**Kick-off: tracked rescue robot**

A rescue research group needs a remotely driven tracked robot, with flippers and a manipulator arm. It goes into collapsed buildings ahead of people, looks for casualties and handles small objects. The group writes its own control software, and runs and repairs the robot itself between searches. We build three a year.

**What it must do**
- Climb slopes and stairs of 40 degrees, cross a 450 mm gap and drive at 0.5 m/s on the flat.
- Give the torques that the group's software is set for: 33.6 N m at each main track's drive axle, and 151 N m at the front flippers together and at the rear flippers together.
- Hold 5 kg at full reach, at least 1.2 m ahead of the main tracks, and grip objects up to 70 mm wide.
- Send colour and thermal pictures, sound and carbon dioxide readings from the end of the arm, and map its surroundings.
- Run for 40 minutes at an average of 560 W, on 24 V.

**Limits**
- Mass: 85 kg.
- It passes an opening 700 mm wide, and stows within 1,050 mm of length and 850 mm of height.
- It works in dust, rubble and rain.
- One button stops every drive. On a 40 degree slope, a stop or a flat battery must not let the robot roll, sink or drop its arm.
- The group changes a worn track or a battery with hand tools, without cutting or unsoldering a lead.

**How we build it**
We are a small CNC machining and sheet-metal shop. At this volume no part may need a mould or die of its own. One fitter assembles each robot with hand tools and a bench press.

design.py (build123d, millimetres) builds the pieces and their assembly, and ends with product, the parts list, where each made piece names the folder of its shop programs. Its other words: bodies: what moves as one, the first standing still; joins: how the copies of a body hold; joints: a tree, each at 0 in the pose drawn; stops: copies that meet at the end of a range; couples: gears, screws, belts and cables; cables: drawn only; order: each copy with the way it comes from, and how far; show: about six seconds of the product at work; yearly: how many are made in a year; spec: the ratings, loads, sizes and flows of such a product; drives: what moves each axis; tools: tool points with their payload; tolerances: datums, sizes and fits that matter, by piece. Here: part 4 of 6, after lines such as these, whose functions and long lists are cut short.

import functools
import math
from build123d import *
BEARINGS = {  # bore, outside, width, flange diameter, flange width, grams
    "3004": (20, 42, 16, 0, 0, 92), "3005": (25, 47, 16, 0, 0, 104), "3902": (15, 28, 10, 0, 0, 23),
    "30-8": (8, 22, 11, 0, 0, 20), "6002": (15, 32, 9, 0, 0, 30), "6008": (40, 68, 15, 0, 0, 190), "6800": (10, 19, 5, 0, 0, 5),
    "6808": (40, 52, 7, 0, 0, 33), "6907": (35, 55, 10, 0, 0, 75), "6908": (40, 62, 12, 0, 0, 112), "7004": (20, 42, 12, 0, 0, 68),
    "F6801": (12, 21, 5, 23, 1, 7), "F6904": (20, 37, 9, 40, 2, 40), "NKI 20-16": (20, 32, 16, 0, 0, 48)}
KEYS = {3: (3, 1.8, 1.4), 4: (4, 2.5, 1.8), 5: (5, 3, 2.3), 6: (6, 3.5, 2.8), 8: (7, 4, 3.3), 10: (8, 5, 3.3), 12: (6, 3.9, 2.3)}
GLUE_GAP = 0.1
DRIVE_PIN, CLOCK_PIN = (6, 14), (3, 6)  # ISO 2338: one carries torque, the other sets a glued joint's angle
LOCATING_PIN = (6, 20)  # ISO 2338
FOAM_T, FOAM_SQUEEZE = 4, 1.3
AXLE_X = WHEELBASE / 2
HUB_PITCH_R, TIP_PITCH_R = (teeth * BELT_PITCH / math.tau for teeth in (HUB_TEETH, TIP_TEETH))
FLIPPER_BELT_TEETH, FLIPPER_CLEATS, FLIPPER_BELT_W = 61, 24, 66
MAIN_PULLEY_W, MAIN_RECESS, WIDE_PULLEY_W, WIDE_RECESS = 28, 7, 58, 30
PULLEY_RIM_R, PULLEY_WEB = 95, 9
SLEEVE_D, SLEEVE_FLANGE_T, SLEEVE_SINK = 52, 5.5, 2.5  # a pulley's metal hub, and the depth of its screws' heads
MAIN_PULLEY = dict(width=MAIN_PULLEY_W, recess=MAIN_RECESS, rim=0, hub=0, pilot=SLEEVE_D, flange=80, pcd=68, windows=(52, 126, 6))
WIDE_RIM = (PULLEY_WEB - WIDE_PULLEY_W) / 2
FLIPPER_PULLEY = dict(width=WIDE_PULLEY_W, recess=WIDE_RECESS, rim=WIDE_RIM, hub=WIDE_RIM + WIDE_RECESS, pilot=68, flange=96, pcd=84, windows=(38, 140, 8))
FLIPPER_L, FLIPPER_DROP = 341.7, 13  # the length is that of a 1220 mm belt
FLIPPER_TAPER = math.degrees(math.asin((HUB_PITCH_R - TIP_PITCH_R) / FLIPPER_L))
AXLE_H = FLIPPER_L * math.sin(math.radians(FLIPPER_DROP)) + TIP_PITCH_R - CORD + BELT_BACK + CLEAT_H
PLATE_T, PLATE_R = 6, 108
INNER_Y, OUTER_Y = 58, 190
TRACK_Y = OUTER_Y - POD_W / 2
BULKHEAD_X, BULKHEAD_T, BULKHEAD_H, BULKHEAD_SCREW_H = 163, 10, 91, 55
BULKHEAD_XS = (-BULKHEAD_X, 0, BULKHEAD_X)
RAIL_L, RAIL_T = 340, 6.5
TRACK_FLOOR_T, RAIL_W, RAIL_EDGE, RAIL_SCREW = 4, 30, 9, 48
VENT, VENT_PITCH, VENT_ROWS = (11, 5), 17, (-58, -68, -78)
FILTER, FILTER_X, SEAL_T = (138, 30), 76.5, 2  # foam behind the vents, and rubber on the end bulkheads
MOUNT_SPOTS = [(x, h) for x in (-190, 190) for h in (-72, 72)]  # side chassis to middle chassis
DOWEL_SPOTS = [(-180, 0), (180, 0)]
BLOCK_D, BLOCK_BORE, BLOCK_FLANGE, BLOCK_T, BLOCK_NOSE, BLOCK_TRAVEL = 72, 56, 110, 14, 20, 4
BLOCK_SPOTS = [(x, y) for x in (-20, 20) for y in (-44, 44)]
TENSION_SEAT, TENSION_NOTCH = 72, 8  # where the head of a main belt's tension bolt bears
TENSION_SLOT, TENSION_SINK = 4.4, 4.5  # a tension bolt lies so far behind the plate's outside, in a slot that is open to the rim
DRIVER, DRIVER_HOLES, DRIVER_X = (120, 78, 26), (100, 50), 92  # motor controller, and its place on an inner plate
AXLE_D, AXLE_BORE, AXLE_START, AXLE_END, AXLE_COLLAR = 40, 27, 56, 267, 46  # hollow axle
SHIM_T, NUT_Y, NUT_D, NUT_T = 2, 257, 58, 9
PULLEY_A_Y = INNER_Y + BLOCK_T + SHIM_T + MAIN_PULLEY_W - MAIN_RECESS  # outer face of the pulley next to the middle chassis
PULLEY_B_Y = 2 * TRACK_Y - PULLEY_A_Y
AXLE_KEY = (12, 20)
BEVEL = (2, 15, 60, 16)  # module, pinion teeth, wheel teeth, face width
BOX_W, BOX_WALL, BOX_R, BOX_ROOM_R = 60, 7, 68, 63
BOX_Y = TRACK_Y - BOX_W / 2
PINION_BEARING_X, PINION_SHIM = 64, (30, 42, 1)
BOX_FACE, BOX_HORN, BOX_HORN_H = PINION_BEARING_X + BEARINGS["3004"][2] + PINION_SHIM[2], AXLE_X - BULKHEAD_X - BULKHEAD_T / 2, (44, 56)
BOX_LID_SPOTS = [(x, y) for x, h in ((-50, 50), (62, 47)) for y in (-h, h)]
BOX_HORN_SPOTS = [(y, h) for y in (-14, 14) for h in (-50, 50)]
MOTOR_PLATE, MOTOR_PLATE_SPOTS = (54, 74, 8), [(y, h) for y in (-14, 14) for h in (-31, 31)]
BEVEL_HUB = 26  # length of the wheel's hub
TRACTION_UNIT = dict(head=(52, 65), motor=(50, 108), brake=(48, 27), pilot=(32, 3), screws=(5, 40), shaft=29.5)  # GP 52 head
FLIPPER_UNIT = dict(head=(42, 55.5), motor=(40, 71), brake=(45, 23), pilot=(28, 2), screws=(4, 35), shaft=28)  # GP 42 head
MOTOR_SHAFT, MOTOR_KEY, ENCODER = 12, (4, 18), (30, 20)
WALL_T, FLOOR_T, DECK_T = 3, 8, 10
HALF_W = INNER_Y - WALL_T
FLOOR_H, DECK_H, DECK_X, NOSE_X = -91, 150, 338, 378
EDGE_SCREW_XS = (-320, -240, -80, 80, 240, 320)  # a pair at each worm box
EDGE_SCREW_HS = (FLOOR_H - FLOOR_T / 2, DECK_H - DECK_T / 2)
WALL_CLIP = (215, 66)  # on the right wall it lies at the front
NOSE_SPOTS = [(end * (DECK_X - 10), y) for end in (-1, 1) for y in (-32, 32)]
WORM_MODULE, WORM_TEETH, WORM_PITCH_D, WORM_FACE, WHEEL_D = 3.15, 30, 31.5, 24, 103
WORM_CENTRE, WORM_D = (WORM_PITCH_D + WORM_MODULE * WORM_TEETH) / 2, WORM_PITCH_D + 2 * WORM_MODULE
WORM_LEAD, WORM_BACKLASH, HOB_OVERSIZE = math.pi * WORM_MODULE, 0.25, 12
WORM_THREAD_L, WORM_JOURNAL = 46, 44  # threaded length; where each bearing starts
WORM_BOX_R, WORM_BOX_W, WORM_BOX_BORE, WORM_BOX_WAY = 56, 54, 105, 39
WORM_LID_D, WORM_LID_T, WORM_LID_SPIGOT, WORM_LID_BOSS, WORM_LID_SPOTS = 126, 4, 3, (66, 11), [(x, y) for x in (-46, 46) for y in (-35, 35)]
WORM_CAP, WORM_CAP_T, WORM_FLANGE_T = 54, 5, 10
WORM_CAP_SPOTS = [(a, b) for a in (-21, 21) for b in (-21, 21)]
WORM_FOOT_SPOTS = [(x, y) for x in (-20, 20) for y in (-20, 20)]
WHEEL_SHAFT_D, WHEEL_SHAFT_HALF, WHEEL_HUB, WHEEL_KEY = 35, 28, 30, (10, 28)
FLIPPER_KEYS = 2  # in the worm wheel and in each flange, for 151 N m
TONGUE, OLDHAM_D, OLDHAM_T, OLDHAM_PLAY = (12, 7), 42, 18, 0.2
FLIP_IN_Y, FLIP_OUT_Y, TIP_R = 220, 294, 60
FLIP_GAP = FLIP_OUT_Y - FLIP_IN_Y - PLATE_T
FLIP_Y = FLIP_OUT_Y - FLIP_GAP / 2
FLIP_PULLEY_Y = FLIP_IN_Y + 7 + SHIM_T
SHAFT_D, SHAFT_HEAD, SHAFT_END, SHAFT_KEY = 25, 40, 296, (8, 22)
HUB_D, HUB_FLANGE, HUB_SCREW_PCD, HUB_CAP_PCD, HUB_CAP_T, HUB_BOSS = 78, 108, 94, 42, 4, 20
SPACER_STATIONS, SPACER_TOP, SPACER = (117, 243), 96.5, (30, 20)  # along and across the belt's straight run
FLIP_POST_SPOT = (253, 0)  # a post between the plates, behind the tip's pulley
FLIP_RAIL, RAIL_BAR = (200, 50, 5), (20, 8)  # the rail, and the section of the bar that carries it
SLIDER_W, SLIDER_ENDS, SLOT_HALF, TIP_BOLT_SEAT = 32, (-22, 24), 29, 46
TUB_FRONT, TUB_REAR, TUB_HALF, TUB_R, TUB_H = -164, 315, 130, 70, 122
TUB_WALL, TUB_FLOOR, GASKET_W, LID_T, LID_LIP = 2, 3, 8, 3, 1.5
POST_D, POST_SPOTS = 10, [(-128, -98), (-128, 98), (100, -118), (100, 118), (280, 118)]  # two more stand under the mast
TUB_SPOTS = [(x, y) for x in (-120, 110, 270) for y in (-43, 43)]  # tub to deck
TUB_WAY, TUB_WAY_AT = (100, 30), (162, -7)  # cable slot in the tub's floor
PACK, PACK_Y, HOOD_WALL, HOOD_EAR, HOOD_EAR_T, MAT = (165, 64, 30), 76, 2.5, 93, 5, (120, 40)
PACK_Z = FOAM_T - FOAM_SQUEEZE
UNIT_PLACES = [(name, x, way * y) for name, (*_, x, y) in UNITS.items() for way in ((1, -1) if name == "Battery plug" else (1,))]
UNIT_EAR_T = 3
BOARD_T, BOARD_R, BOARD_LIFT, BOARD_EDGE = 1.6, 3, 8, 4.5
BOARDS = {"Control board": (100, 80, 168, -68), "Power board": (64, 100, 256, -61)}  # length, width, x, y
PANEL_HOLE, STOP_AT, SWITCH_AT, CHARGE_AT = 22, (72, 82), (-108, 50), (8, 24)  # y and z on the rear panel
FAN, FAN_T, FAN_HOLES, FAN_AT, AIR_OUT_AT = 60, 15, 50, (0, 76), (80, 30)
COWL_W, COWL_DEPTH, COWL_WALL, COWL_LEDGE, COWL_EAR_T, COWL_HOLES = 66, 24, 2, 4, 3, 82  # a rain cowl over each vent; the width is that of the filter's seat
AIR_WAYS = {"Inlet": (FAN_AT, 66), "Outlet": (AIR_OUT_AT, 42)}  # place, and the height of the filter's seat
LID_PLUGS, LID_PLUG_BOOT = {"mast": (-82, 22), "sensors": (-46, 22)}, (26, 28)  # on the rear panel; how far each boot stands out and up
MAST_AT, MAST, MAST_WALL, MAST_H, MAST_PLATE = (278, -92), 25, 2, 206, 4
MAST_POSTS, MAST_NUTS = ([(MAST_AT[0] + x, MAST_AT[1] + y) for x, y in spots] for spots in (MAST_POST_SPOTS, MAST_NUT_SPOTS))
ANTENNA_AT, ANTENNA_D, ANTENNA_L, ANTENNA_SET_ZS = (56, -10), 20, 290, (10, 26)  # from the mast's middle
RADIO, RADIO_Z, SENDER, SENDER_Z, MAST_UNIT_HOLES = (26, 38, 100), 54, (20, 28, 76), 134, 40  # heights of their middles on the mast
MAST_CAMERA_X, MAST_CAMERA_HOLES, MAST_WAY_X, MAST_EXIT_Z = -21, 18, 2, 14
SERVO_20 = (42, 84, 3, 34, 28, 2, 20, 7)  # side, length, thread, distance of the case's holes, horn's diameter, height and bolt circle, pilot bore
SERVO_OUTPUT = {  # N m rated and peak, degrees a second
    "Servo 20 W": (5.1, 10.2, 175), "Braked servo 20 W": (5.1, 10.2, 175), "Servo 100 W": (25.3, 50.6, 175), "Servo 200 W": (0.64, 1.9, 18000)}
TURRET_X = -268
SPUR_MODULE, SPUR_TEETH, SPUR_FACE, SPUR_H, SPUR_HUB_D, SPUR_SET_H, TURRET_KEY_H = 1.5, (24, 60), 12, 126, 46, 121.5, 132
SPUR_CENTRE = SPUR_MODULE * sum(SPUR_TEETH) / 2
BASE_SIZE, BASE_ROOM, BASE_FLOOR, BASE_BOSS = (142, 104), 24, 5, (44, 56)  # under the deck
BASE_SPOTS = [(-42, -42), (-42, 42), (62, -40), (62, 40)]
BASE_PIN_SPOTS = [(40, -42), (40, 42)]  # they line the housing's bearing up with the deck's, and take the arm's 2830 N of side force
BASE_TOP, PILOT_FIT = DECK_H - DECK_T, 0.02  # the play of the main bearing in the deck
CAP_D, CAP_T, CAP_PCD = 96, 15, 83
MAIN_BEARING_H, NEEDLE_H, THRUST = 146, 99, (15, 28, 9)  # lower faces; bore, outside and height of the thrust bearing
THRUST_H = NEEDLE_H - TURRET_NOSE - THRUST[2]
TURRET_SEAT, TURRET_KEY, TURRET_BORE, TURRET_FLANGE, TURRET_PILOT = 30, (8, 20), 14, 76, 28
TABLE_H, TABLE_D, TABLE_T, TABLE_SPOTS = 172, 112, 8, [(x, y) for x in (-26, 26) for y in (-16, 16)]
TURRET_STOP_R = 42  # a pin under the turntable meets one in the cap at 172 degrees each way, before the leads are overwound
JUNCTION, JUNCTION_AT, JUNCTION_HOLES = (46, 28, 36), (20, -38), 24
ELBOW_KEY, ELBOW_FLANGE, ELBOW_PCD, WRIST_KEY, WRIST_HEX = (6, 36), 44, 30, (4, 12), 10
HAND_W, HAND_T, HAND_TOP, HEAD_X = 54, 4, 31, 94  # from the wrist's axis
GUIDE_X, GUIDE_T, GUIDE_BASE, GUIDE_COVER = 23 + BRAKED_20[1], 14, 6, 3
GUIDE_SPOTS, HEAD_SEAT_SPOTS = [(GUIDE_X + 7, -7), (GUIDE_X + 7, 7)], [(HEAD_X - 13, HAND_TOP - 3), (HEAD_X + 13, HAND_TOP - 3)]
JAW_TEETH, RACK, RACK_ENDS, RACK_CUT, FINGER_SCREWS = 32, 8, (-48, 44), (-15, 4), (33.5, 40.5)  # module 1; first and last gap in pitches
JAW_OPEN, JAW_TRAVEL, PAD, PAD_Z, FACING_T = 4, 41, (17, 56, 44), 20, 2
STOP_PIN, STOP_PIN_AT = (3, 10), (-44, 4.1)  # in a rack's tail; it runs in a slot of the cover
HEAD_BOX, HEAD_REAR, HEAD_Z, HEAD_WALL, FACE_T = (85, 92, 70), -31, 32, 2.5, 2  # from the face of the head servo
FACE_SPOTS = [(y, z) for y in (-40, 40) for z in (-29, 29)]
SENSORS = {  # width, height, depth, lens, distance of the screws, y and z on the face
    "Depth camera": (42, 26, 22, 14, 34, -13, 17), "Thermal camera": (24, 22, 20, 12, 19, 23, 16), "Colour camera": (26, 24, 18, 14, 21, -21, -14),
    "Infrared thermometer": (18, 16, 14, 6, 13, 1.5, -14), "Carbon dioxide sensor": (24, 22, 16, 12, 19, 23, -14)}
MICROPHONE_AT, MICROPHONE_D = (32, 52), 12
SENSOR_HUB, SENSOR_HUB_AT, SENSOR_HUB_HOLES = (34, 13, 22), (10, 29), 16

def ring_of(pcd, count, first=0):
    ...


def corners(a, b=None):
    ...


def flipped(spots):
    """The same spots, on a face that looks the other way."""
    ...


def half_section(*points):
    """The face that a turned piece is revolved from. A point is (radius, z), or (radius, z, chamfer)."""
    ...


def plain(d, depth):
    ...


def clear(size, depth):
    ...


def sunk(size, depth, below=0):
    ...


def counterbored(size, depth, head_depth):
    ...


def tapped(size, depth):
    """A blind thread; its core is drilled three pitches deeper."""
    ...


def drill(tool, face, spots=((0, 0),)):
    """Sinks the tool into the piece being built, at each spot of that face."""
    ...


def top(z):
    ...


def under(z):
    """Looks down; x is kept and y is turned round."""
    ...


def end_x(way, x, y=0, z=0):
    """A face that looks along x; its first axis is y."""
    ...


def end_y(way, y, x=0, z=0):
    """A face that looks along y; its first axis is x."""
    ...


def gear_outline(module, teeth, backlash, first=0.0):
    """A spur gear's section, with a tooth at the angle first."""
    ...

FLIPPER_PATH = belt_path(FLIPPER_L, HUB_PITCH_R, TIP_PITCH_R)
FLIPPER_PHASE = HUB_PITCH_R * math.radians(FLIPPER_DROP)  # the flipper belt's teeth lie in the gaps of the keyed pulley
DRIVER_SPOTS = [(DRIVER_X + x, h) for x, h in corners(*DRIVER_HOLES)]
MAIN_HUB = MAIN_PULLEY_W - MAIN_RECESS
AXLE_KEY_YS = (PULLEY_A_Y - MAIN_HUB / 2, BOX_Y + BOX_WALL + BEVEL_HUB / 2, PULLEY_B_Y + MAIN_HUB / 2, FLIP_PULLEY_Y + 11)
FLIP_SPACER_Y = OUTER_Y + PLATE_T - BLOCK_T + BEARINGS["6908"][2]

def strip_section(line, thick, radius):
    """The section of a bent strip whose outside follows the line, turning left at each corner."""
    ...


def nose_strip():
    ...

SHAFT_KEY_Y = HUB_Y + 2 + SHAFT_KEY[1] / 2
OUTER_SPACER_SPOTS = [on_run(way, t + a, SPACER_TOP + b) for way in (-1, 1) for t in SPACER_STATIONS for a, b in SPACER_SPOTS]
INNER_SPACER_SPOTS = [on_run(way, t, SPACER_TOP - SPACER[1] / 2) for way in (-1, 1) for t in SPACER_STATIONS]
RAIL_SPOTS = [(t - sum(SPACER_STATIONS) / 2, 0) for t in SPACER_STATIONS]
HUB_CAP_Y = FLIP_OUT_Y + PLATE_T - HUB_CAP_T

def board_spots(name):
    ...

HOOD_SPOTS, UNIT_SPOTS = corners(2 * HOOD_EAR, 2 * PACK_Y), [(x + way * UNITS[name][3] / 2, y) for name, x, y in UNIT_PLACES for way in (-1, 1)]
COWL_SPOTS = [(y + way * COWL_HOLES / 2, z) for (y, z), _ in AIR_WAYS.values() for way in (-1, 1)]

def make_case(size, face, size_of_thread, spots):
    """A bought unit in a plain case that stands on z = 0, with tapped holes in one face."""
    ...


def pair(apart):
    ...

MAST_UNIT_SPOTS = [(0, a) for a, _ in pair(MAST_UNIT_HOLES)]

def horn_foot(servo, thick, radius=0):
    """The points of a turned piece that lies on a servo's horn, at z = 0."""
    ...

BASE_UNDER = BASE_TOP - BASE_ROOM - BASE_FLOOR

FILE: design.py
def make_hand_plate():
    """x runs forward from the wrist's axis, and y is up. Its tongue passes between the racks."""
    front, r = GUIDE_X + GUIDE_T, 19
    with BuildPart() as part:
        with BuildSketch() as sketch:
            Polygon((0, -r), (HEAD_X, -r + 5), (front, -r + 5), (front, r - 5), (GUIDE_X, r - 5), (GUIDE_X, HAND_TOP), (HEAD_X - 20, HAND_TOP), (HEAD_X - 30, r), (0, r),
                    align=None)
            fillet([v for v in sketch.vertices() if v.X > 1], 2.5)
            Circle(r)
            RegularPolygon(WRIST_HEX / 2, 6, major_radius=False, mode=Mode.SUBTRACT)
            with Locations((26, 0), (44, 0), (62, 0)):
                Circle(5, mode=Mode.SUBTRACT)
        extrude(amount=HAND_T)
        drill(clear(3, HAND_T), top(HAND_T), GUIDE_SPOTS + HEAD_SEAT_SPOTS)
    return part.part


def make_head_seat():
    """The head servo's horn lies on its top."""
    with BuildPart() as part:
        Box(38, HAND_W, 6, align=(Align.CENTER, Align.CENTER, Align.MAX))
        drill(sunk(3, 6), under(-6), ring_of(SERVO_20[6], 4))
        for way in (-1, 1):
            drill(tapped(3, 8), end_y(way, way * HAND_W / 2, z=-3), [(x - HEAD_X, 0) for x, _ in HEAD_SEAT_SPOTS])
    return part.part


RACK_Y = JAW_TEETH / 2 - 1  # the tips of a rack's teeth
COVER_SPOTS = pair(45)


def make_jaw_guide():
    """z runs forward from the jaw servo's face, and the racks slide along x."""
    with BuildPart() as part:
        Box(HAND_W, HAND_W, GUIDE_T, align=(Align.CENTER, Align.CENTER, Align.MIN))
        with Locations(*((0, way * (RACK_Y + RACK / 2), GUIDE_BASE) for way in (-1, 1))):
            Box(HAND_W, RACK + 0.1, GUIDE_T, align=(Align.CENTER, Align.CENTER, Align.MIN), mode=Mode.SUBTRACT)
        drill(plain(JAW_TEETH + 3, GUIDE_T), top(GUIDE_T))
        drill(counterbored(3, GUIDE_T, GUIDE_T - 2.5), top(GUIDE_T), corners(SERVO_20[3]))
        drill(tapped(3, 7), top(GUIDE_T), COVER_SPOTS)
        for way in (-1, 1):
            drill(tapped(3, 7), end_x(way, way * HAND_W / 2, z=GUIDE_SPOTS[0][0] - GUIDE_X), [(y, 0) for _, y in GUIDE_SPOTS])
    return part.part


def make_jaw_cover():
    """The ends of its slots stop the racks' pins at full opening."""
    with BuildPart() as part:
        with BuildSketch():
            RectangleRounded(HAND_W, HAND_W, 2)
            with PolarLocations(0, 2), Locations((STOP_PIN_AT[0] + JAW_TRAVEL + STOP_PIN[0] / 2 - HAND_W / 2, JAW_TEETH / 2 + STOP_PIN_AT[1])):
                SlotOverall(HAND_W, STOP_PIN[0] + 0.6, mode=Mode.SUBTRACT)
        extrude(amount=GUIDE_COVER)
        drill(sunk(3, GUIDE_COVER), top(GUIDE_COVER), COVER_SPOTS)
    return part.part


JAW_FACE = GUIDE_T - SERVO_20[5] - 0.5


def make_jaw_pinion():
    with BuildPart() as part:
        revolve(half_section(*horn_foot(SERVO_20, JAW_FACE), (0, JAW_FACE)), Axis.Z)
        extrude(gear_outline(1, JAW_TEETH, 0.08), amount=JAW_FACE, dir=(0, 0, 1))
        drill(sunk(3, JAW_FACE), top(JAW_FACE), ring_of(SERVO_20[6], 4))
    return part.part


def make_jaw_rack():
    """Module 1. Its pitch line is y = 0, its teeth point to -y, and there is a gap at x = 0."""
    lean = math.tan(math.radians(20))
    with BuildPart() as part:
        with BuildSketch():
            with Locations((sum(RACK_ENDS) / 2, RACK / 2 - 1)):
                Rectangle(RACK_ENDS[1] - RACK_ENDS[0], RACK)
            with Locations(*((math.pi * k, 0) for k in range(RACK_CUT[0], RACK_CUT[1] + 1))):
                Polygon(*((way * (math.pi / 4 + 0.04 - y * lean), y) for way, y in ((-1, -1), (1, -1), (1, 1.25), (-1, 1.25))), align=None, mode=Mode.SUBTRACT)
        extrude(amount=RACK - 0.1)
        drill(plain(3, RACK), top(RACK - 0.1), [(x, RACK / 2 - 1) for x in FINGER_SCREWS])
        drill(plain(STOP_PIN[0], RACK), top(RACK - 0.1), [STOP_PIN_AT])
    return part.part


FINGER_IN, FINGER_OUT, FINGER_TIP, FINGER_KNEE, FINGER_FOOT, PAD_SCREW_Z = 6, 13, 54, 34, 11, 45


def make_finger():
    """x is across the hand, from its middle when shut, and y forward from the jaw servo's face."""
    foot = GUIDE_T - 0.05
    with BuildPart() as part:
        with BuildSketch() as sketch:
            Polygon((29.5, foot), (RACK_ENDS[1], foot), (RACK_ENDS[1], foot + FINGER_FOOT), (26, foot + FINGER_FOOT), (FINGER_OUT, FINGER_KNEE), (FINGER_OUT, FINGER_TIP),
                    (FINGER_IN, FINGER_TIP),
                    (FINGER_IN, 27), (17, 18.5), (29.5, 18.5), align=None)
            fillet([v for v in sketch.vertices() if 15 < v.Y < FINGER_TIP - 1 and v.X < 30], 2.1)
        extrude(amount=RACK)
        drill(clear(3, FINGER_FOOT), end_y(1, foot + FINGER_FOOT, z=RACK / 2), [(x, 0) for x in FINGER_SCREWS])
        drill(plain(3, FINGER_OUT - FINGER_IN), end_x(-1, FINGER_IN, PAD_SCREW_Z, RACK / 2))
    return part.part


def make_jaw_pad():
    """A sleeve over the finger's tip; its axes are those of the jaw guide."""
    with BuildPart() as part:
        with BuildSketch(Plane.YZ.offset(FACING_T)):
            with Locations((0, PAD_Z + PAD[2] / 2)):
                RectangleRounded(PAD[1], PAD[2], 11)
        extrude(amount=PAD[0])
        fillet(part.edges().group_by(Axis.X)[-1], 3)
        for reach, end in ((FINGER_OUT + 0.15, FINGER_TIP), (30, FINGER_KNEE + 1)):
            add(Solid.make_box(reach - FINGER_IN, RACK + 0.3, end, Plane((FINGER_IN, RACK_Y - 0.15, 0))), mode=Mode.SUBTRACT)
        drill(sunk(3, FINGER_IN), end_x(-1, FACING_T, RACK_Y + RACK / 2, PAD_SCREW_Z))
    return part.part


def make_jaw_facing():
    with BuildPart() as part:
        with BuildSketch():
            RectangleRounded(PAD[1] - 2, PAD[2] - 2, 10)
            with Locations((RACK_Y + RACK / 2, PAD_Z + PAD[2] / 2 - PAD_SCREW_Z)):
                Circle(3.6, mode=Mode.SUBTRACT)  # the way in for the pad's screw
        extrude(amount=FACING_T)
    return part.part


HEAD_FRONT, HEAD_MID = HEAD_REAR + HEAD_BOX[0], HEAD_Z + HEAD_BOX[2] / 2


def make_sensor_box():
    """x is forward and z up from the head servo's face. The servo comes in through the floor and hangs from the roof."""
    length, width, height = HEAD_BOX
    roof = HEAD_Z + height
    with BuildPart() as part:
        with BuildSketch(Plane.YZ.offset(HEAD_REAR)):
            with Locations((0, HEAD_MID)):
                RectangleRounded(width, height, 4)
        extrude(amount=length)
        fillet(part.edges().group_by(Axis.X)[0], 2)
        with BuildSketch(Plane.YZ.offset(HEAD_REAR + HEAD_WALL)):
            with Locations((0, HEAD_MID)):
                RectangleRounded(width - 2 * HEAD_WALL, height - 2 * HEAD_WALL, 2)
                with Locations(*((y * 1.02, z * 1.03) for y, z in FACE_SPOTS)):
                    Rectangle(9, 9, mode=Mode.SUBTRACT)
        extrude(amount=length, mode=Mode.SUBTRACT)
        with BuildSketch(top(SERVO_20[1])):
            with Locations(*corners(SERVO_20[3])):
                Circle(4.5)
        extrude(amount=roof - SERVO_20[1] - 1)
        drill(counterbored(3, 20, 3), top(roof), corners(SERVO_20[3]))
        with Locations((0, 0, HEAD_Z)):
            Box(SERVO_20[0] + 0.6, SERVO_20[0] + 0.6, 8, mode=Mode.SUBTRACT)
        drill(plain(4, 5), end_x(1, HEAD_FRONT, z=HEAD_MID), FACE_SPOTS)  # for heat-set inserts
        drill(plain(2.9, 9), end_x(1, HEAD_FRONT, z=HEAD_MID), FACE_SPOTS)
        drill(clear(3, HEAD_WALL), top(HEAD_Z + HEAD_WALL), [(SENSOR_HUB_AT[0] + x, SENSOR_HUB_AT[1]) for x, _ in pair(SENSOR_HUB_HOLES)])
        drill(plain(MICROPHONE_D + 2 * GLUE_GAP, HEAD_WALL), end_y(1, width / 2, MICROPHONE_AT[0], HEAD_Z + MICROPHONE_AT[1]))
        drill(plain(12, HEAD_WALL), end_x(-1, HEAD_REAR, 31, HEAD_Z + 14))  # cable way
    return part.part


FACE_LINE = [(SERVO_20[0] / 2 + 3, HEAD_Z - 2 * FACE_T), (HEAD_FRONT + FACE_T, HEAD_Z - 2 * FACE_T), (HEAD_FRONT + FACE_T, HEAD_Z + HEAD_BOX[2])]


def make_face_plate():
    """It closes the sensor box, and its lip guards the underside. y is the height."""
    face = Plane((HEAD_FRONT + FACE_T, HEAD_MID, 0), (0, 0, -1), (1, 0, 0))
    with BuildPart() as part:
        extrude(strip_section(FACE_LINE, FACE_T, FACE_T), amount=HEAD_BOX[1] / 2, both=True)
        drill(clear(3, FACE_T), face, FACE_SPOTS)
        for _, _, _, lens, apart, y, z in SENSORS.values():
            drill(plain(lens + 0.5, FACE_T), face, [(y, z)])
            drill(clear(2.5, FACE_T), face, [(y + a, z) for a, _ in pair(apart)])
    return part.part


def make_sensor(name):
    """It hangs behind the face plate at z = 0, and looks through it."""
    width, height, depth, lens, apart, *_ = SENSORS[name]
    with BuildPart() as part:
        with BuildSketch():
            RectangleRounded(width, height, 2)
        extrude(amount=-depth)
        revolve(half_section((0, 0), (lens / 2, 0), (lens / 2, FACE_T + 3, 0.4), (lens / 2 - 1.5, FACE_T + 3), (lens / 2 - 2, FACE_T + 2), (0, FACE_T + 2)), Axis.Z)
        drill(plain(2.5, 6), top(0), pair(apart))
    return part.part


def make_microphone():
    with BuildPart() as part:
        revolve(half_section((0, -9), (MICROPHONE_D / 2, -9), (MICROPHONE_D / 2, 0), (9, 0), (9, 2, 0.8), (4, 2), (3.5, 0.5), (0, 0.5)), Axis.Z)
    return part.part


def make_sensor_hub():
    return make_case(SENSOR_HUB, under(0), 3, pair(SENSOR_HUB_HOLES))


def make_insert():
    with BuildPart() as part:
        revolve(half_section((1.5, 0), (2, 0), (2, -4), (1.5, -4)), Axis.Z)
    return part.part


def make_junction_box():
    return make_case(JUNCTION, under(0), 3, [(x - 4, y) for x, y in pair(JUNCTION_HOLES)])


def make_power_plug():
    """A mated XT60 pair on its screw tab."""
    with BuildPart() as part:
        with BuildSketch():
            SlotOverall(26, 12, rotation=90)
        extrude(amount=3)
        with Locations((0, 24, 0)):
            Box(16, 34, 22, align=(Align.CENTER, Align.CENTER, Align.MIN))
        chamfer(part.edges().filter_by(Axis.Y).group_by(Axis.Z)[-1], 3)
        drill(clear(5, 3), top(3))
    return part.part


# ================================================================ assembly
# Every screw in a metal thread, the tension bolts too, goes in with medium threadlocker, and every gear, worm and coupling with grease; neither is listed
PLACES, BODIES, JOINS, ORDER = {}, {"chassis": []}, [], []
JOINTS, COUPLES, DRIVES, STOPS = [], [], [], []
FLIP = Rot(180, 0, 0)
CHASSIS = Pos(0, 0, AXLE_H)
SIDES, ENDS = {"left": -1, "right": 1}, {"front": -1, "rear": 1}


def point(place, x=0, y=0, z=0):
    return [round(v, 3) for v in (place * Pos(x, y, z)).position]


def heading(place, x=0, y=0, z=1):
    return [round(v, 6) + 0.0 for v in (place * Pos(x, y, z)).position - place.position]


def facing(origin, z, x=(1, 0, 0)):
    return Plane(origin, x, z).location


class Bench:
    """A subassembly. Each copy gets its place, its body and its step of the order here."""

    def __init__(self, name, body):
        self.name, self.body, self.steps = name, body, []

    def add(self, piece, place, body=None):
        PLACES.setdefault(piece, []).append(place)
        BODIES.setdefault(body or self.body, []).append(copy := f"{piece}-{len(PLACES[piece])}")
        return copy

    def step(self, copies, way, travel, path=None):
        self.steps.append({"put": copies, **({"path": path} if path else {"from": way, "travel": travel} if self.steps else {})})

    def put(self, piece, place, way=None, travel=320, body=None, path=None, **joins):
        """One copy; it comes along its own z unless a way is given."""
        copy = self.add(piece, place, body)
        self.step([copy], way or heading(place), travel, path)
        JOINS.extend([copy, other, kind] for kind, other in joins.items())
        return copy

    def put_all(self, piece, places, way=None, travel=60, body=None, **joins):
        copies = [self.add(piece, place, body) for place in places]
        self.step(copies, way or heading(places[0]), travel)
        JOINS.extend([copy, other, kind] for copy in copies for kind, other in joins.items())
        return copies

    def screws(self, kind, size, length, face, spots=((0, 0),), body=None, travel=0):
        return self.put_all(f"{kind} screw M{size:g}x{length}", [face * Pos(*spot) for spot in spots], travel=travel or length + 8, body=body)

    def servo(self, piece, place, turning, horn=None, way=None):
        """A servo's case, and its horn on the body that it turns."""
        copies = [self.add(piece, place), self.add(f"{piece} horn", horn or place, turning)]
        self.step(copies, way, 60)
        return copies

    def bearing(self, code, place, housing, inner_body, way=None, outer_body=None, travel=60):
        rings = [self.add(f"Bearing {code} outer ring", place, outer_body), self.add(f"Bearing {code} inner ring", place, inner_body)]
        self.step(rings, way or heading(place), travel)
        JOINS.append([rings[0], housing, "press"])
        return rings[1]

    def key(self, shaft, d, key, z, body=None, then=None):
        """A key for the seat on +x of the shaft's place; in a housing it is lifted and then drawn out along the shaft."""
        lift = heading(shaft, KEYS[key[0]][1] + 0.5, 0, 0)
        return self.put(f"Key {key[0]}x{KEYS[key[0]][0]}x{key[1]}", shaft * Pos(d / 2 - KEYS[key[0]][1], 0, z), heading(shaft, 1, 0, 0), 30, body,
                        then and [lift, heading(shaft, 0, 0, then)])

    def take(self, other, way=None, travel=320, path=None):
        ORDER.append({"group": other.name, "steps": other.steps})
        self.step(["@" + other.name], way, travel, path)


def joint(name, on, place, limits=None, kind="hinge", way=(0, 0, 1), **more):
    JOINTS.append({"name": name, "type": kind, "on": on, "moves": name, "at": point(place), "axis": heading(place, *way),
                   **({"range": limits} if limits else {}), **more})


def couple(follower, driver, between, **how):
    COUPLES.append({"follows": follower, "drive": driver, "between": between, **how})


def worm_drive(end):
    """A worm box with its motor. x points to the robot's middle, and y up."""
    box = CHASSIS * facing((ENDS[end] * AXLE_X, 0, 0), (0, ENDS[end], 0), (-ENDS[end], 0, 0))
    pair, worm_body = f"{end} flippers", f"{end} worm"
    wheel_place, along = box * Rot(0, 0, 180 + FLIPPER_DROP), box * end_x(1, 0, -WORM_CENTRE).location
    worm_place = along * Rot(0, 0, ((90 - FLIPPER_DROP) * WORM_TEETH) % 360)
    bench, core, drive = Bench(f"{end} worm box", "chassis"), Bench(f"{end} wheel shaft", pair), Bench(f"{end} flipper motor", "chassis")
    housing = bench.put("Worm box", box)
    shaft = core.put("Wheel shaft", wheel_place)
    for k in range(FLIPPER_KEYS):
        core.key(wheel_place * Rot(0, 0, 360 * k / FLIPPER_KEYS), WHEEL_SHAFT_D, WHEEL_KEY, 0)
    wheel = core.put("Worm wheel", wheel_place)
    for k, side in enumerate((box, box * Rot(0, 180, 0))):
        if k:
            bench.take(core, heading(side), 80)
        lid = Bench(f"{end} worm lid {k + 1}", "chassis")
        cover = lid.put("Worm lid", side * Pos(0, 0, WORM_BOX_W / 2))
        JOINS.append([lid.bearing("6907", side * Pos(0, 0, WHEEL_HUB / 2), cover, pair, heading(side * FLIP)), shaft, "press"])
        bench.take(lid, heading(side), 60)
        bench.screws("Cap", 4, 12, side * Pos(0, 0, WORM_BOX_W / 2 + WORM_LID_T), WORM_LID_SPOTS)
    worm = bench.put("Worm", worm_place, travel=120, body=worm_body)  # it is screwed in along the wheel's throat
    bench.steps[-1].update({"lead": WORM_LEAD, "at": point(along)})
    for face in (along, along * FLIP):
        JOINS.append([bench.bearing("7004", face * Pos(0, 0, WORM_JOURNAL), housing, worm_body), worm, "press"])
    bench.put("Worm cap", along * FLIP * Pos(0, 0, WORM_BOX_R))
    bench.screws("Countersunk", 4, 12, along * FLIP * Pos(0, 0, WORM_BOX_R + WORM_CAP_T), WORM_CAP_SPOTS)
    face = Pos(0, 0, WORM_BOX_R + WORM_FLANGE_T) * FLIP
    motor = [drive.add("Flipper motor", along * face), drive.add("Flipper motor shaft", worm_place * face, worm_body)]
    drive.step(motor, None, 0)
    drive.key(worm_place * face, MOTOR_SHAFT, MOTOR_KEY, FLIPPER_UNIT["shaft"] - 2 - MOTOR_KEY[1] / 2, worm_body)
    drive.put("Worm flange", along * Pos(0, 0, WORM_BOX_R), heading(along * FLIP), 60)
    drive.screws("Cap", 4, 12, along * face * Pos(0, 0, WORM_FLANGE_T - 5), ring_of(FLIPPER_UNIT["screws"][1], 4))
    bench.take(drive, heading(along), 60)
    bench.screws("Cap", 4, 16, along * Pos(0, 0, WORM_BOX_R + WORM_FLANGE_T), WORM_CAP_SPOTS)
    joint(pair, "chassis", box * FLIP)
    joint(worm_body, "chassis", along)
    couple(worm_body, pair, [worm, wheel], ratio=WORM_TEETH)
    # The worm is not relied on to lock: the motor's 0.4 N m brake holds. Running, the worm passes 57%, which gives 94 N m at the rated 6 A.
    DRIVES.append({"joint": pair, "by": motor, "rated": 94, "peak": 210, "speed": 28, "brake": True})
    return bench, wheel_place


def axle_pulley(bench, piece, place, spin, way, pcd=MAIN_PULLEY["pcd"]):
    group = Bench(f"{piece} {len(PLACES.get(piece, [])) + 1} on its hub", spin)
    hub = group.put(f"{piece} hub", place)
    group.put_all("Drive pin", [place * Pos(*spot, PULLEY_WEB + SLEEVE_FLANGE_T - DRIVE_PIN[1]) for spot in ring_of(pcd, 3, 60)], press=hub)
    pulley = group.put(piece, place, heading(place * FLIP), 40)
    group.screws("Button", 4, 12, place * Pos(0, 0, SLEEVE_SINK) * FLIP, ring_of(pcd, 3))
    bench.take(group, way)
    return pulley


def tension_bolt(bench, face):
    """It goes in with its plate on it."""
    bolt = Bench(f"{bench.name} tension bolt", bench.body)
    bolt.screws("Cap", 4, 30, face)
    bolt.put("Tension plate", face, heading(face * FLIP), 40)
    bench.take(bolt, heading(face), 60)


def axle_block(bench, piece, place, spin, way):
    block = Bench(f"{bench.name} block {len(bench.steps)}", "chassis")
    block.bearing("6908", place * Pos(0, 0, BLOCK_T - BEARINGS["6908"][2]), block.put(piece, place), spin)
    if piece == "Tension block":
        tension_bolt(block, place * end_x(1, TENSION_SEAT, z=TENSION_SINK).location)
    bench.take(block, way)


def bevel_drive(bench, axle, side):
    """The bevel box between the front pulleys; it returns the box and the wheel."""
    spin, out = bench.body, heading(axle)
    box, lid = Bench(f"{side} bevel box", "chassis"), Bench(f"{side} bevel lid", "chassis")
    housing = box.put("Bevel box", axle * Pos(0, 0, BOX_Y))
    box.bearing("6808", axle * Pos(0, 0, BOX_Y), housing, spin)
    bench.take(box, out)
    bench.key(axle, AXLE_D, AXLE_KEY, AXLE_KEY_YS[1], then=200)
    wheel = bench.put("Traction wheel", axle * Pos(0, 0, TRACK_Y))
    bench.put("Gear spacer", axle * Pos(0, 0, BOX_Y + BOX_WALL + BEVEL_HUB))
    lid_place = axle * Pos(0, 0, BOX_Y + BOX_W - BOX_WALL)
    lid.bearing("6808", lid_place, lid.put("Bevel lid", lid_place), spin)
    bench.take(lid, out)
    bench.screws("Countersunk", 4, 16, lid_place * Pos(0, 0, BOX_WALL), BOX_LID_SPOTS, "chassis")
    return housing, wheel


def traction_motor(bench, axle, side, housing, wheel):
    pinion_body, apex = f"{side} pinion", axle * facing((0, 0, TRACK_Y), (-1, 0, 0), (0, 0, -1))
    face, rear = apex * Pos(0, 0, -BOX_FACE - MOTOR_PLATE[2]), heading(apex * FLIP)
    head, drive = Bench(f"{side} pinion in its bearing", "chassis"), Bench(f"{side} traction motor", "chassis")
    pinion = head.put("Traction pinion", apex, body=pinion_body)
    JOINS.append([head.bearing("3004", apex * Pos(0, 0, PINION_SHIM[2] - BOX_FACE), housing, pinion_body, rear), pinion, "press"])
    bench.take(head, rear, 80)
    bench.put("Pinion shim", apex * Pos(0, 0, -BOX_FACE), rear, 60, "chassis")
    motor = [drive.add("Traction motor", face * Rot(0, 0, 45)), drive.add("Traction motor shaft", face, pinion_body)]
    drive.step(motor, None, 0)
    drive.put("Motor plate", face, travel=60)
    drive.screws("Countersunk", 5, 16, face * Pos(0, 0, MOTOR_PLATE[2]), ring_of(TRACTION_UNIT["screws"][1], 4, 45))
    drive.key(face, MOTOR_SHAFT, MOTOR_KEY, TRACTION_UNIT["shaft"] - 2 - MOTOR_KEY[1] / 2, pinion_body)
    bench.take(drive, rear, 120)
    bench.screws("Cap", 4, 16, face * FLIP, MOTOR_PLATE_SPOTS, "chassis")
    joint(pinion_body, "chassis", apex)
    couple(pinion_body, bench.body, [pinion, wheel], ratio=SIDES[side] * BEVEL[2] / BEVEL[1])
    DRIVES.append({"joint": bench.body, "by": motor, "rated": 33.6, "peak": 67, "speed": 328, "brake": True})


def track_axle(side, end):
    """A hollow axle with its blocks and main pulleys. z points out of the robot's side."""
    axle = CHASSIS * facing((ENDS[end] * AXLE_X, 0, 0), (0, SIDES[side], 0))
    spin, out, block = f"{side} track" if end == "front" else f"{side} rear axle", heading(axle), "Bearing block" if end == "front" else "Tension block"
    bench = Bench(f"{side} {end} axle group", spin)
    hollow = bench.put("Hollow axle", axle)
    for place in (axle * Pos(0, 0, AXLE_START) * FLIP, axle * Pos(0, 0, AXLE_END)):
        bench.put("Axle bush", place, travel=40, press=hollow)
    axle_block(bench, block, axle * Pos(0, 0, INNER_Y), spin, out)
    bench.put("Axle shim", axle * Pos(0, 0, INNER_Y + BLOCK_T))
    bench.key(axle, AXLE_D, AXLE_KEY, AXLE_KEY_YS[0], then=220)
    pulley = axle_pulley(bench, "Main pulley", axle * Pos(0, 0, PULLEY_A_Y) * FLIP, spin, out)
    if end == "front":
        bench.put("Axle shim", axle * Pos(0, 0, PULLEY_A_Y))
        housing, wheel = bevel_drive(bench, axle, side)
        bench.put("Axle shim", axle * Pos(0, 0, PULLEY_B_Y - SHIM_T))
        traction_motor(bench, axle, side, housing, wheel)
    else:
        bench.put("Pulley spacer", axle * Pos(0, 0, PULLEY_A_Y))
    bench.key(axle, AXLE_D, AXLE_KEY, AXLE_KEY_YS[2], then=120)
    outer = axle_pulley(bench, "Main pulley", axle * Pos(0, 0, PULLEY_B_Y), spin, out)
    bench.put("Axle shim", axle * Pos(0, 0, PULLEY_B_Y + MAIN_HUB))
    axle_block(bench, block, axle * Pos(0, 0, OUTER_Y + PLATE_T) * FLIP, spin, out)
    joint(spin, "chassis", CHASSIS * facing((ENDS[end] * AXLE_X, SIDES[side] * TRACK_Y, 0), (0, -1, 0)))
    return bench, axle, (pulley, outer)


def close_side(bench, face):
    """The screws of one side plate, from its outside."""
    bench.screws("Countersunk", 5, 16, face, [(x, h * BULKHEAD_SCREW_H) for x in BULKHEAD_XS for h in (-1, 1)])
    bench.screws("Cap", 5, 14, face, [(x - AXLE_X, y) for x, y in BLOCK_SPOTS])


def side_chassis(side):
    pod = CHASSIS * facing((0, 0, 0), (0, SIDES[side], 0))
    bench, out, up = Bench(f"{side} side chassis", "chassis"), heading(pod), -SIDES[side]
    (front, front_axle, driving), (rear, rear_axle, driven) = track_axle(side, "front"), track_axle(side, "rear")
    bulkheads = [pod * facing((x - BULKHEAD_T / 2, 0, TRACK_Y), (1, 0, 0), (0, 0, 1)) for x in BULKHEAD_XS]
    first = front.put("Bulkhead", bulkheads[0], body="chassis")
    front.screws("Cap", 5, 20, bulkheads[0] * Pos(0, 0, BULKHEAD_T), BOX_HORN_SPOTS, "chassis")
    front.put("Front bay seal", bulkheads[0] * Pos(0, 0, BULKHEAD_T), body="chassis", glue=first)
    bench.put("Inner plate", pod * Pos(0, 0, INNER_Y + PLATE_T) * FLIP)
    bench.take(front, out)
    _, last = (bench.put("Bulkhead", place, travel=260) for place in bulkheads[1:])
    bench.put("Rear bay seal", bulkheads[2] * FLIP, travel=40, glue=last)
    bench.put("Motor controller", pod * Pos(DRIVER_X, 0, INNER_Y + PLATE_T), travel=140)
    bench.screws("Countersunk", 4, 12, pod * Pos(0, 0, INNER_Y) * FLIP, DRIVER_SPOTS)
    bench.take(rear, out)
    close_side(bench, pod * Pos(0, 0, INNER_Y) * FLIP)
    for way in (-1, 1):
        floor = CHASSIS * facing((0, SIDES[side] * TRACK_Y, way * BULKHEAD_H), (0, 0, way))
        bench.put("Track floor", floor, travel=40)
        for across in (-1, 1):
            shown = way < 0 and across * way == SIDES[side]
            bench.put("Main rail", floor * Pos(0, across * RAIL_SCREW, TRACK_FLOOR_T) * Rot(0, 0, 0 if (across > 0) == shown else 180), travel=40)
        bench.screws("Countersunk", 4, 20, floor * Pos(0, 0, TRACK_FLOOR_T + RAIL_T), [(x, y * RAIL_SCREW) for x in BULKHEAD_XS for y in (-1, 1)])
    belt = bench.put("Main belt", pod * Pos(-AXLE_X, 0, TRACK_Y))
    for pulleys in zip(driven, driving):
        couple(rear.body, front.body, list(pulleys), belt=belt)
    cover, face = Bench(f"{side} outer plate", "chassis"), pod * Pos(0, 0, OUTER_Y + PLATE_T)
    plate = cover.put(f"{side.capitalize()} outer plate", pod * Pos(0, 0, OUTER_Y))
    cover.put_all("Vent filter", [pod * Pos(way * FILTER_X, up * VENT_ROWS[1], OUTER_Y) * FLIP for way in (-1, 1)], glue=plate)
    bench.take(cover, out)
    close_side(bench, face)
    return bench, {"front": (front_axle, front.body), "rear": (rear_axle, rear.body)}


def flipper(robot, side, end, arm, axle, spin):
    """One flipper, built onto its axle. arm has x along the flipper and z out of the robot's side."""
    pair, idler, out = f"{end} flippers", f"{side} {end} idler", heading(arm)
    upright = arm if heading(arm, 0, 1, 0)[2] > 0 else arm * Pos(0, 0, 2 * FLIP_Y) * FLIP  # the same place, with y up
    frame, wheel = Bench(f"{side} {end} flipper frame", pair), Bench(f"{side} {end} tip pulley", idler)
    inside, tip = arm * Pos(0, 0, FLIP_IN_Y) * FLIP, arm * Pos(FLIPPER_L, 0, FLIP_Y)
    plate = frame.put("Inner flipper plate", inside * Pos(0, 0, -PLATE_T))
    frame.bearing("6808", arm * Pos(0, 0, FLIP_IN_Y), plate, spin, heading(inside))
    runs = [arm * Pos(0, 0, FLIP_IN_Y + PLATE_T) * Rot(0, 0, -way * FLIPPER_TAPER) * Pos(sum(SPACER_STATIONS) / 2, way * SPACER_TOP) * Rot(0, 0, 90 - 90 * way)
            for way in (-1, 1)]
    frame.put_all("Flipper spacer", [run * Pos(*spot) for run in runs for spot in RAIL_SPOTS], out, 80)
    frame.screws("Countersunk", 6, 16, inside, INNER_SPACER_SPOTS)
    frame.put("Flipper post", arm * Pos(*FLIP_POST_SPOT, FLIP_IN_Y + PLATE_T), travel=80)
    frame.screws("Countersunk", 4, 12, inside, [FLIP_POST_SPOT])
    for run in runs:
        rail = run * end_y(1, 0, z=FLIP_GAP / 2).location
        frame.put("Rail bar", rail, travel=40)
        frame.put("Flipper rail", rail, travel=40)
        frame.screws("Countersunk", 4, 20, rail * Pos(0, 0, FLIP_RAIL[2]), RAIL_SPOTS)
    gap_turn = math.degrees((FLIPPER_PHASE - FLIPPER_PATH[0] / 2) % (FLIPPER_PATH[0] / FLIPPER_BELT_TEETH) / TIP_PITCH_R)
    pulley = wheel.put("Tip pulley", upright * Pos(FLIPPER_L, 0, FLIP_Y - WIDE_PULLEY_W / 2) * Rot(0, 0, gap_turn))
    wheel.put("Tip axle", tip, body=pair)
    for face in (tip, tip * FLIP):
        wheel.bearing("6002", face * Pos(0, 0, WIDE_PULLEY_W / 2 - BEARINGS["6002"][2]), pulley, pair)
    sliders = [face * Pos(0, 0, FLIP_GAP / 2) for face in (tip * FLIP, tip)]
    for k, slider in enumerate(sliders):
        if k:
            frame.take(wheel, out, 90)
        runner = Bench(f"{side} {end} slider {k + 1}", pair)
        runner.put("Tip slider", slider)
        tension_bolt(runner, slider * end_x(1, TIP_BOLT_SEAT, z=PLATE_T - TENSION_SINK).location)
        frame.take(runner, out, 90)
    for slider in sliders:
        frame.screws("Countersunk", 5, 14, slider * Pos(0, 0, PLATE_T - 0.2))
    robot.put("Flipper standoff", axle * Pos(0, 0, FLIP_SPACER_Y), body=spin)
    robot.take(frame, out, 120)
    robot.put("Axle shim", axle * Pos(0, 0, FLIP_PULLEY_Y - SHIM_T), body=spin)
    robot.key(axle, AXLE_D, AXLE_KEY, AXLE_KEY_YS[3], spin, then=80)
    hub = axle_pulley(robot, "Flipper pulley", axle * Pos(0, 0, FLIP_PULLEY_Y + PULLEY_WEB - WIDE_RIM) * FLIP, spin, out, FLIPPER_PULLEY["pcd"])
    robot.put("Lock nut", axle * Pos(0, 0, NUT_Y), body=spin)
    belt = robot.put("Flipper belt", upright * Pos(0, 0, FLIP_Y), out, body=pair)
    for k in range(FLIPPER_KEYS):
        robot.key(arm * Rot(0, 0, 360 * k / FLIPPER_KEYS), SHAFT_D, SHAFT_KEY, SHAFT_KEY_Y, pair, then=50)
    robot.put("Flipper flange", arm, body=pair)
    robot.put("Outer flipper plate", arm * Pos(0, 0, FLIP_OUT_Y), body=pair)
    outside = arm * Pos(0, 0, FLIP_OUT_Y + PLATE_T)
    robot.screws("Countersunk", 4, 12, outside, OUTER_SPACER_SPOTS + ring_of(HUB_SCREW_PCD, 6, 30) + [FLIP_POST_SPOT], pair)
    robot.put("Hub cap", arm * Pos(0, 0, HUB_CAP_Y), body=pair)
    robot.screws("Countersunk", 4, 12, outside, ring_of(HUB_CAP_PCD, 6, 30), pair)
    robot.screws("Countersunk", 6, 20, outside * Pos(0, 0, 2), body=pair)
    joint(idler, pair, facing(point(tip), (0, -1, 0)))
    couple(idler, spin, [pulley, hub], belt=belt)

def platform(robot):
    robot.put("Middle floor", CHASSIS * Pos(0, 0, FLOOR_H) * FLIP)
    wheels = {}
    for end in ENDS:
        box, wheels[end] = worm_drive(end)
        robot.take(box, [0, 0, 1], 150)
    robot.screws("Countersunk", 6, 16, CHASSIS * Pos(0, 0, FLOOR_H - FLOOR_T) * FLIP, [(end * AXLE_X + x, y) for end in (-1, 1) for x, y in WORM_FOOT_SPOTS])
    walls = {side: CHASSIS * facing((0, way * HALF_W, 0), (0, way, 0), (-way, 0, 0)) for side, way in SIDES.items()}
    for side, wall in walls.items():
        bench = Bench(f"{side} wall", "chassis")
        sheet = bench.put("Middle wall", wall)
        bench.put_all("Clinch nut", [wall * Pos(*spot) * FLIP for spot in MOUNT_SPOTS], press=sheet)
        bench.put_all("Dowel", [wall * Pos(*spot) for spot in DOWEL_SPOTS], press=sheet)
        bench.put("Motor controller", wall * Pos(0, 40) * FLIP, travel=40)
        bench.screws("Countersunk", 4, 10, wall * Pos(0, 40, WALL_T), corners(*DRIVER_HOLES))
        if side == "right":
            bench.put("Cable clip", wall * Pos(*WALL_CLIP) * FLIP, travel=30)
            bench.screws("Countersunk", 4, 8, wall * Pos(*WALL_CLIP, WALL_T))
        robot.take(bench, heading(wall), 100)
        robot.screws("Countersunk", 4, 12, wall * Pos(0, EDGE_SCREW_HS[0], WALL_T), [(x, 0) for x in EDGE_SCREW_XS])
    robot.take(turret_base(), [0, 0, 1], 200)
    for wall in walls.values():
        robot.screws("Countersunk", 4, 12, wall * Pos(0, EDGE_SCREW_HS[1], WALL_T), [(x, 0) for x in EDGE_SCREW_XS])
    for way in ENDS.values():
        nose = CHASSIS * facing((0, 0, 0), (0, -way, 0), (way, 0, 0))
        robot.put("Nose", nose, [way, 0, 0], 100)
        for side, (_, h) in ((-1, nose_strip()[0]), (1, nose_strip()[-1])):
            robot.screws("Button", 4, 8, nose * end_y(side, h).location, NOSE_SPOTS[2:])
    for side, way in SIDES.items():
        pod, axles = side_chassis(side)
        arms = {end: wheels[end] if heading(wheels[end])[1] * way > 0 else wheels[end] * FLIP for end in ENDS}
        for end, arm in arms.items():
            pod.put("Flipper shaft", arm, [0, -way, 0], body=f"{end} flippers")
            robot.put("Oldham disc", arm * Pos(0, 0, WHEEL_SHAFT_HALF + OLDHAM_PLAY), travel=60, body=f"{end} flippers")
        robot.take(pod, [0, way, 0], 100)
        robot.screws("Cap", 6, 16, CHASSIS * facing((0, way * (INNER_Y + PLATE_T), 0), (0, way, 0)), MOUNT_SPOTS, travel=170)
        for end, arm in arms.items():
            flipper(robot, side, end, arm, *axles[end])


def turret_base():
    """The deck, with the turret's shaft, bearings, gears and servo."""
    base, down = CHASSIS * Pos(TURRET_X, 0, 0), [0, 0, -1]
    bench, cap, drive = Bench("deck", "chassis"), Bench("base cap", "chassis"), Bench("turret drive", "chassis")
    deck = bench.put("Deck", CHASSIS * Pos(0, 0, BASE_TOP))
    ring = cap.put("Base cap", base * Pos(0, 0, DECK_H))
    cap.put("Locating pin", base * Pos(0, -TURRET_STOP_R, TABLE_H - 1 - LOCATING_PIN[1]), travel=30, press=ring)
    inner = cap.bearing("6008", base * Pos(0, 0, MAIN_BEARING_H), ring, "turret", down)
    bench.take(cap, heading(base), 40)
    bench.screws("Countersunk", 5, 16, base * Pos(0, 0, BASE_TOP) * FLIP, ring_of(CAP_PCD, 4, 45))
    shaft = bench.put("Turret shaft", base, travel=100, body="turret", press=inner)
    bench.key(base, TURRET_SEAT, TURRET_KEY, TURRET_KEY_H, "turret", then=-60)
    gear = bench.put("Turret gear", base, down, 70, "turret")
    bench.screws("Set", 5, 8, base * end_x(-1, -SPUR_HUB_D / 2, z=SPUR_SET_H).location, body="turret")
    servo = base * Pos(SPUR_CENTRE, 0, BASE_UNDER)
    steady = bench.bearing("6800", base * Pos(SPUR_CENTRE, 0, BASE_TOP), deck, "turret pinion", down)
    housing = drive.put("Base housing", base)
    drive.put("Cable tube", base, down, 100, glue=housing)
    drive.step([drive.add("Thrust bearing housing washer", base * Pos(0, 0, THRUST_H)),
                drive.add("Thrust bearing shaft washer", base * Pos(0, 0, THRUST_H + THRUST[2] - 3), "turret")], heading(base), 80)
    JOINS.append([drive.bearing("NKI 20-16", base * Pos(0, 0, NEEDLE_H), housing, "turret"), shaft, "press"])
    motor = drive.servo("Braked servo 20 W", servo, "turret pinion", way=down)
    drive.screws("Countersunk", 3, 10, servo * Pos(0, 0, BASE_FLOOR), corners(SERVO_20[3]))
    pinion = drive.put("Turret pinion", servo * Pos(0, 0, SERVO_20[5]), travel=60, body="turret pinion", glue=steady)
    drive.screws("Cap", 3, 25, base * Pos(SPUR_CENTRE, 0, SPUR_H + SPUR_FACE - 6), ring_of(SERVO_20[6], 4), "turret pinion")
    bench.take(drive, down, 100)
    pins = bench.put_all("Locating pin", [base * Pos(*spot, DECK_H - LOCATING_PIN[1]) for spot in BASE_PIN_SPOTS], press=housing)
    JOINS.extend([pin, deck, "press"] for pin in pins)
    bench.screws("Countersunk", 5, 20, base * Pos(0, 0, DECK_H), BASE_SPOTS)
    joint("turret", "chassis", base * Pos(0, 0, TABLE_H), [-170, 170], after={"elbow": 90, "shoulder": 80})
    joint("turret pinion", "chassis", servo)
    couple("turret pinion", "turret", [pinion, gear], ratio=-SPUR_TEETH[1] / SPUR_TEETH[0])
    servo_drive("turret", motor, SPUR_TEETH[1] / SPUR_TEETH[0])
    return bench


def servo_drive(name, motor, ratio, efficiency=0.97, most=math.inf):
    """most is the torque that the driver's current limit is set to."""
    piece = motor[0].rsplit("-", 1)[0]
    rated, peak, speed = SERVO_OUTPUT[piece]
    DRIVES.append({"joint": name, "by": motor, "rated": round(rated * ratio * efficiency, 1), "peak": round(min(peak * ratio * efficiency, most), 1),
                   "speed": round(speed / ratio), **({} if piece == "Servo 20 W" else {"brake": True})})


def mast(foot):
    bench, tube, head = Bench("mast", "chassis"), foot * Pos(0, 0, MAST_PLATE), foot * Pos(0, 0, MAST_PLATE + MAST_H)
    post = bench.put("Mast tube", tube, weld=bench.put("Mast foot", foot))
    collar = head * Pos(*ANTENNA_AT, MAST_PLATE)
    bench.put("Antenna collar", collar, weld=bench.put("Mast top", head, weld=post))
    bench.put("Grommet", head * Pos(MAST_WAY_X, 0), travel=20)
    bench.put("Mast camera", head * Pos(MAST_CAMERA_X, 0, MAST_PLATE), travel=60)
    bench.screws("Cap", 3, 10, head * Pos(MAST_CAMERA_X, 0) * Rot(0, 0, 90) * FLIP, pair(MAST_CAMERA_HOLES))
    for piece, way, z in (("Access point", -1, RADIO_Z), ("Video transmitter", 1, SENDER_Z)):
        face = tube * facing((way * MAST / 2, 0, z), (way, 0, 0), (0, 0, 1))
        bench.put(piece, face, travel=80)
        bench.screws("Cap", 4, 8, face * Pos(0, 0, -MAST_WALL) * FLIP, pair(MAST_UNIT_HOLES), travel=40)
        bench.put_all("Blanking plug", [tube * end_x(-way, -way * MAST / 2, z=z).location * Pos(*spot) for spot in MAST_UNIT_SPOTS], travel=15, press=post)
    bench.put("Cable sleeve", tube * end_x(1, MAST / 2 - MAST_WALL - 1, z=MAST_EXIT_Z).location, travel=20, press=post)
    bench.put("Antenna", tube * Pos(*ANTENNA_AT))
    bench.put("Antenna nut", foot * Pos(*ANTENNA_AT) * FLIP, travel=30)
    bench.screws("Cap", 5, 8, collar * end_x(1, ANTENNA_D / 2 + 8).location, [(0, z) for z in ANTENNA_SET_ZS])
    return bench


def tub(robot):
    floor = CHASSIS * Pos(0, 0, DECK_H)
    bench, inside, rear = Bench("tub", "chassis"), floor * Pos(0, 0, TUB_FLOOR), floor * end_x(1, TUB_REAR - TUB_WALL).location
    plate = bench.put("Tub floor", floor)
    wall = bench.put("Tub wall", floor, weld=plate)
    panel = bench.put("Rear panel", rear, travel=40, weld=plate)
    JOINS.append([panel, wall, "weld"])
    bench.put_all("Small clinch nut", [rear * Pos(*spot) * FLIP for spot in COWL_SPOTS], press=panel)
    bench.put_all("Board standoff", [floor * Pos(*BOARDS[name][2:]) * Pos(*spot) for name in BOARDS for spot in board_spots(name)], [0, 0, -1], press=plate)
    bench.put_all("Small clinch nut", [floor * Pos(*spot) * FLIP for spot in HOOD_SPOTS + UNIT_SPOTS], press=plate)
    bench.put("Edge grommet", floor * Pos(*TUB_WAY_AT), travel=140)
    for piece, spot in (("Stop button", STOP_AT), ("Main switch", SWITCH_AT), ("Charge socket", CHARGE_AT), *(("Lid plug", at) for at in LID_PLUGS.values())):
        bench.put(piece, rear * Pos(*spot, TUB_WALL), travel=60)
        bench.put("Panel nut", rear * Pos(*spot) * FLIP, travel=50)
    bench.put_all("Lid post", [inside * Pos(*spot) for spot in POST_SPOTS + MAST_POSTS], travel=140)
    bench.screws("Button", 4, 10, floor * FLIP, flipped(POST_SPOTS + MAST_POSTS))
    bench.put("Fan", rear * Pos(*FAN_AT) * FLIP, travel=30)
    bench.screws("Button", 4, 12, rear * Pos(*FAN_AT, TUB_WALL), corners(FAN_HOLES))
    for name, (spot, _) in AIR_WAYS.items():
        vent, place = Bench(f"{name} cowl with its filter", "chassis"), rear * Pos(*spot, TUB_WALL)
        cowl = vent.put(f"{name} cowl", place)
        vent.put(f"{name} filter", place * Pos(0, 0, -FOAM_SQUEEZE), heading(place * FLIP), 20, glue=cowl)
        bench.take(vent, heading(place), 40)
    bench.screws("Button", 4, 8, rear * Pos(0, 0, TUB_WALL + COWL_EAR_T), COWL_SPOTS)
    robot.take(bench, heading(floor), 100)
    robot.screws("Cap", 5, 10, inside, TUB_SPOTS)
    for name, *spot in UNIT_PLACES:
        robot.put(name, inside * Pos(*spot), travel=140)
    robot.screws("Cap", 4, 8, inside * Pos(0, 0, UNIT_EAR_T), UNIT_SPOTS)
    for name in BOARDS:
        board = inside * Pos(*BOARDS[name][2:], BOARD_LIFT)
        robot.put(name, board, travel=140)
        robot.screws("Cap", 3, 6, board * Pos(0, 0, BOARD_T), board_spots(name))
    robot.put_all("Battery mat", [inside * Pos(0, way * PACK_Y) for way in (-1, 1)], travel=140, glue=plate)
    for layer in range(2):
        robot.put_all("Battery pack", [inside * Pos(0, way * PACK_Y, PACK_Z + layer * PACK[2]) for way in (-1, 1)], travel=140)
    robot.put_all("Battery hood", [inside * Pos(0, way * PACK_Y) * Rot(0, 0, 180) for way in (-1, 1)], travel=140)
    robot.screws("Cap", 4, 10, inside * Pos(0, 0, HOOD_EAR_T), HOOD_SPOTS)
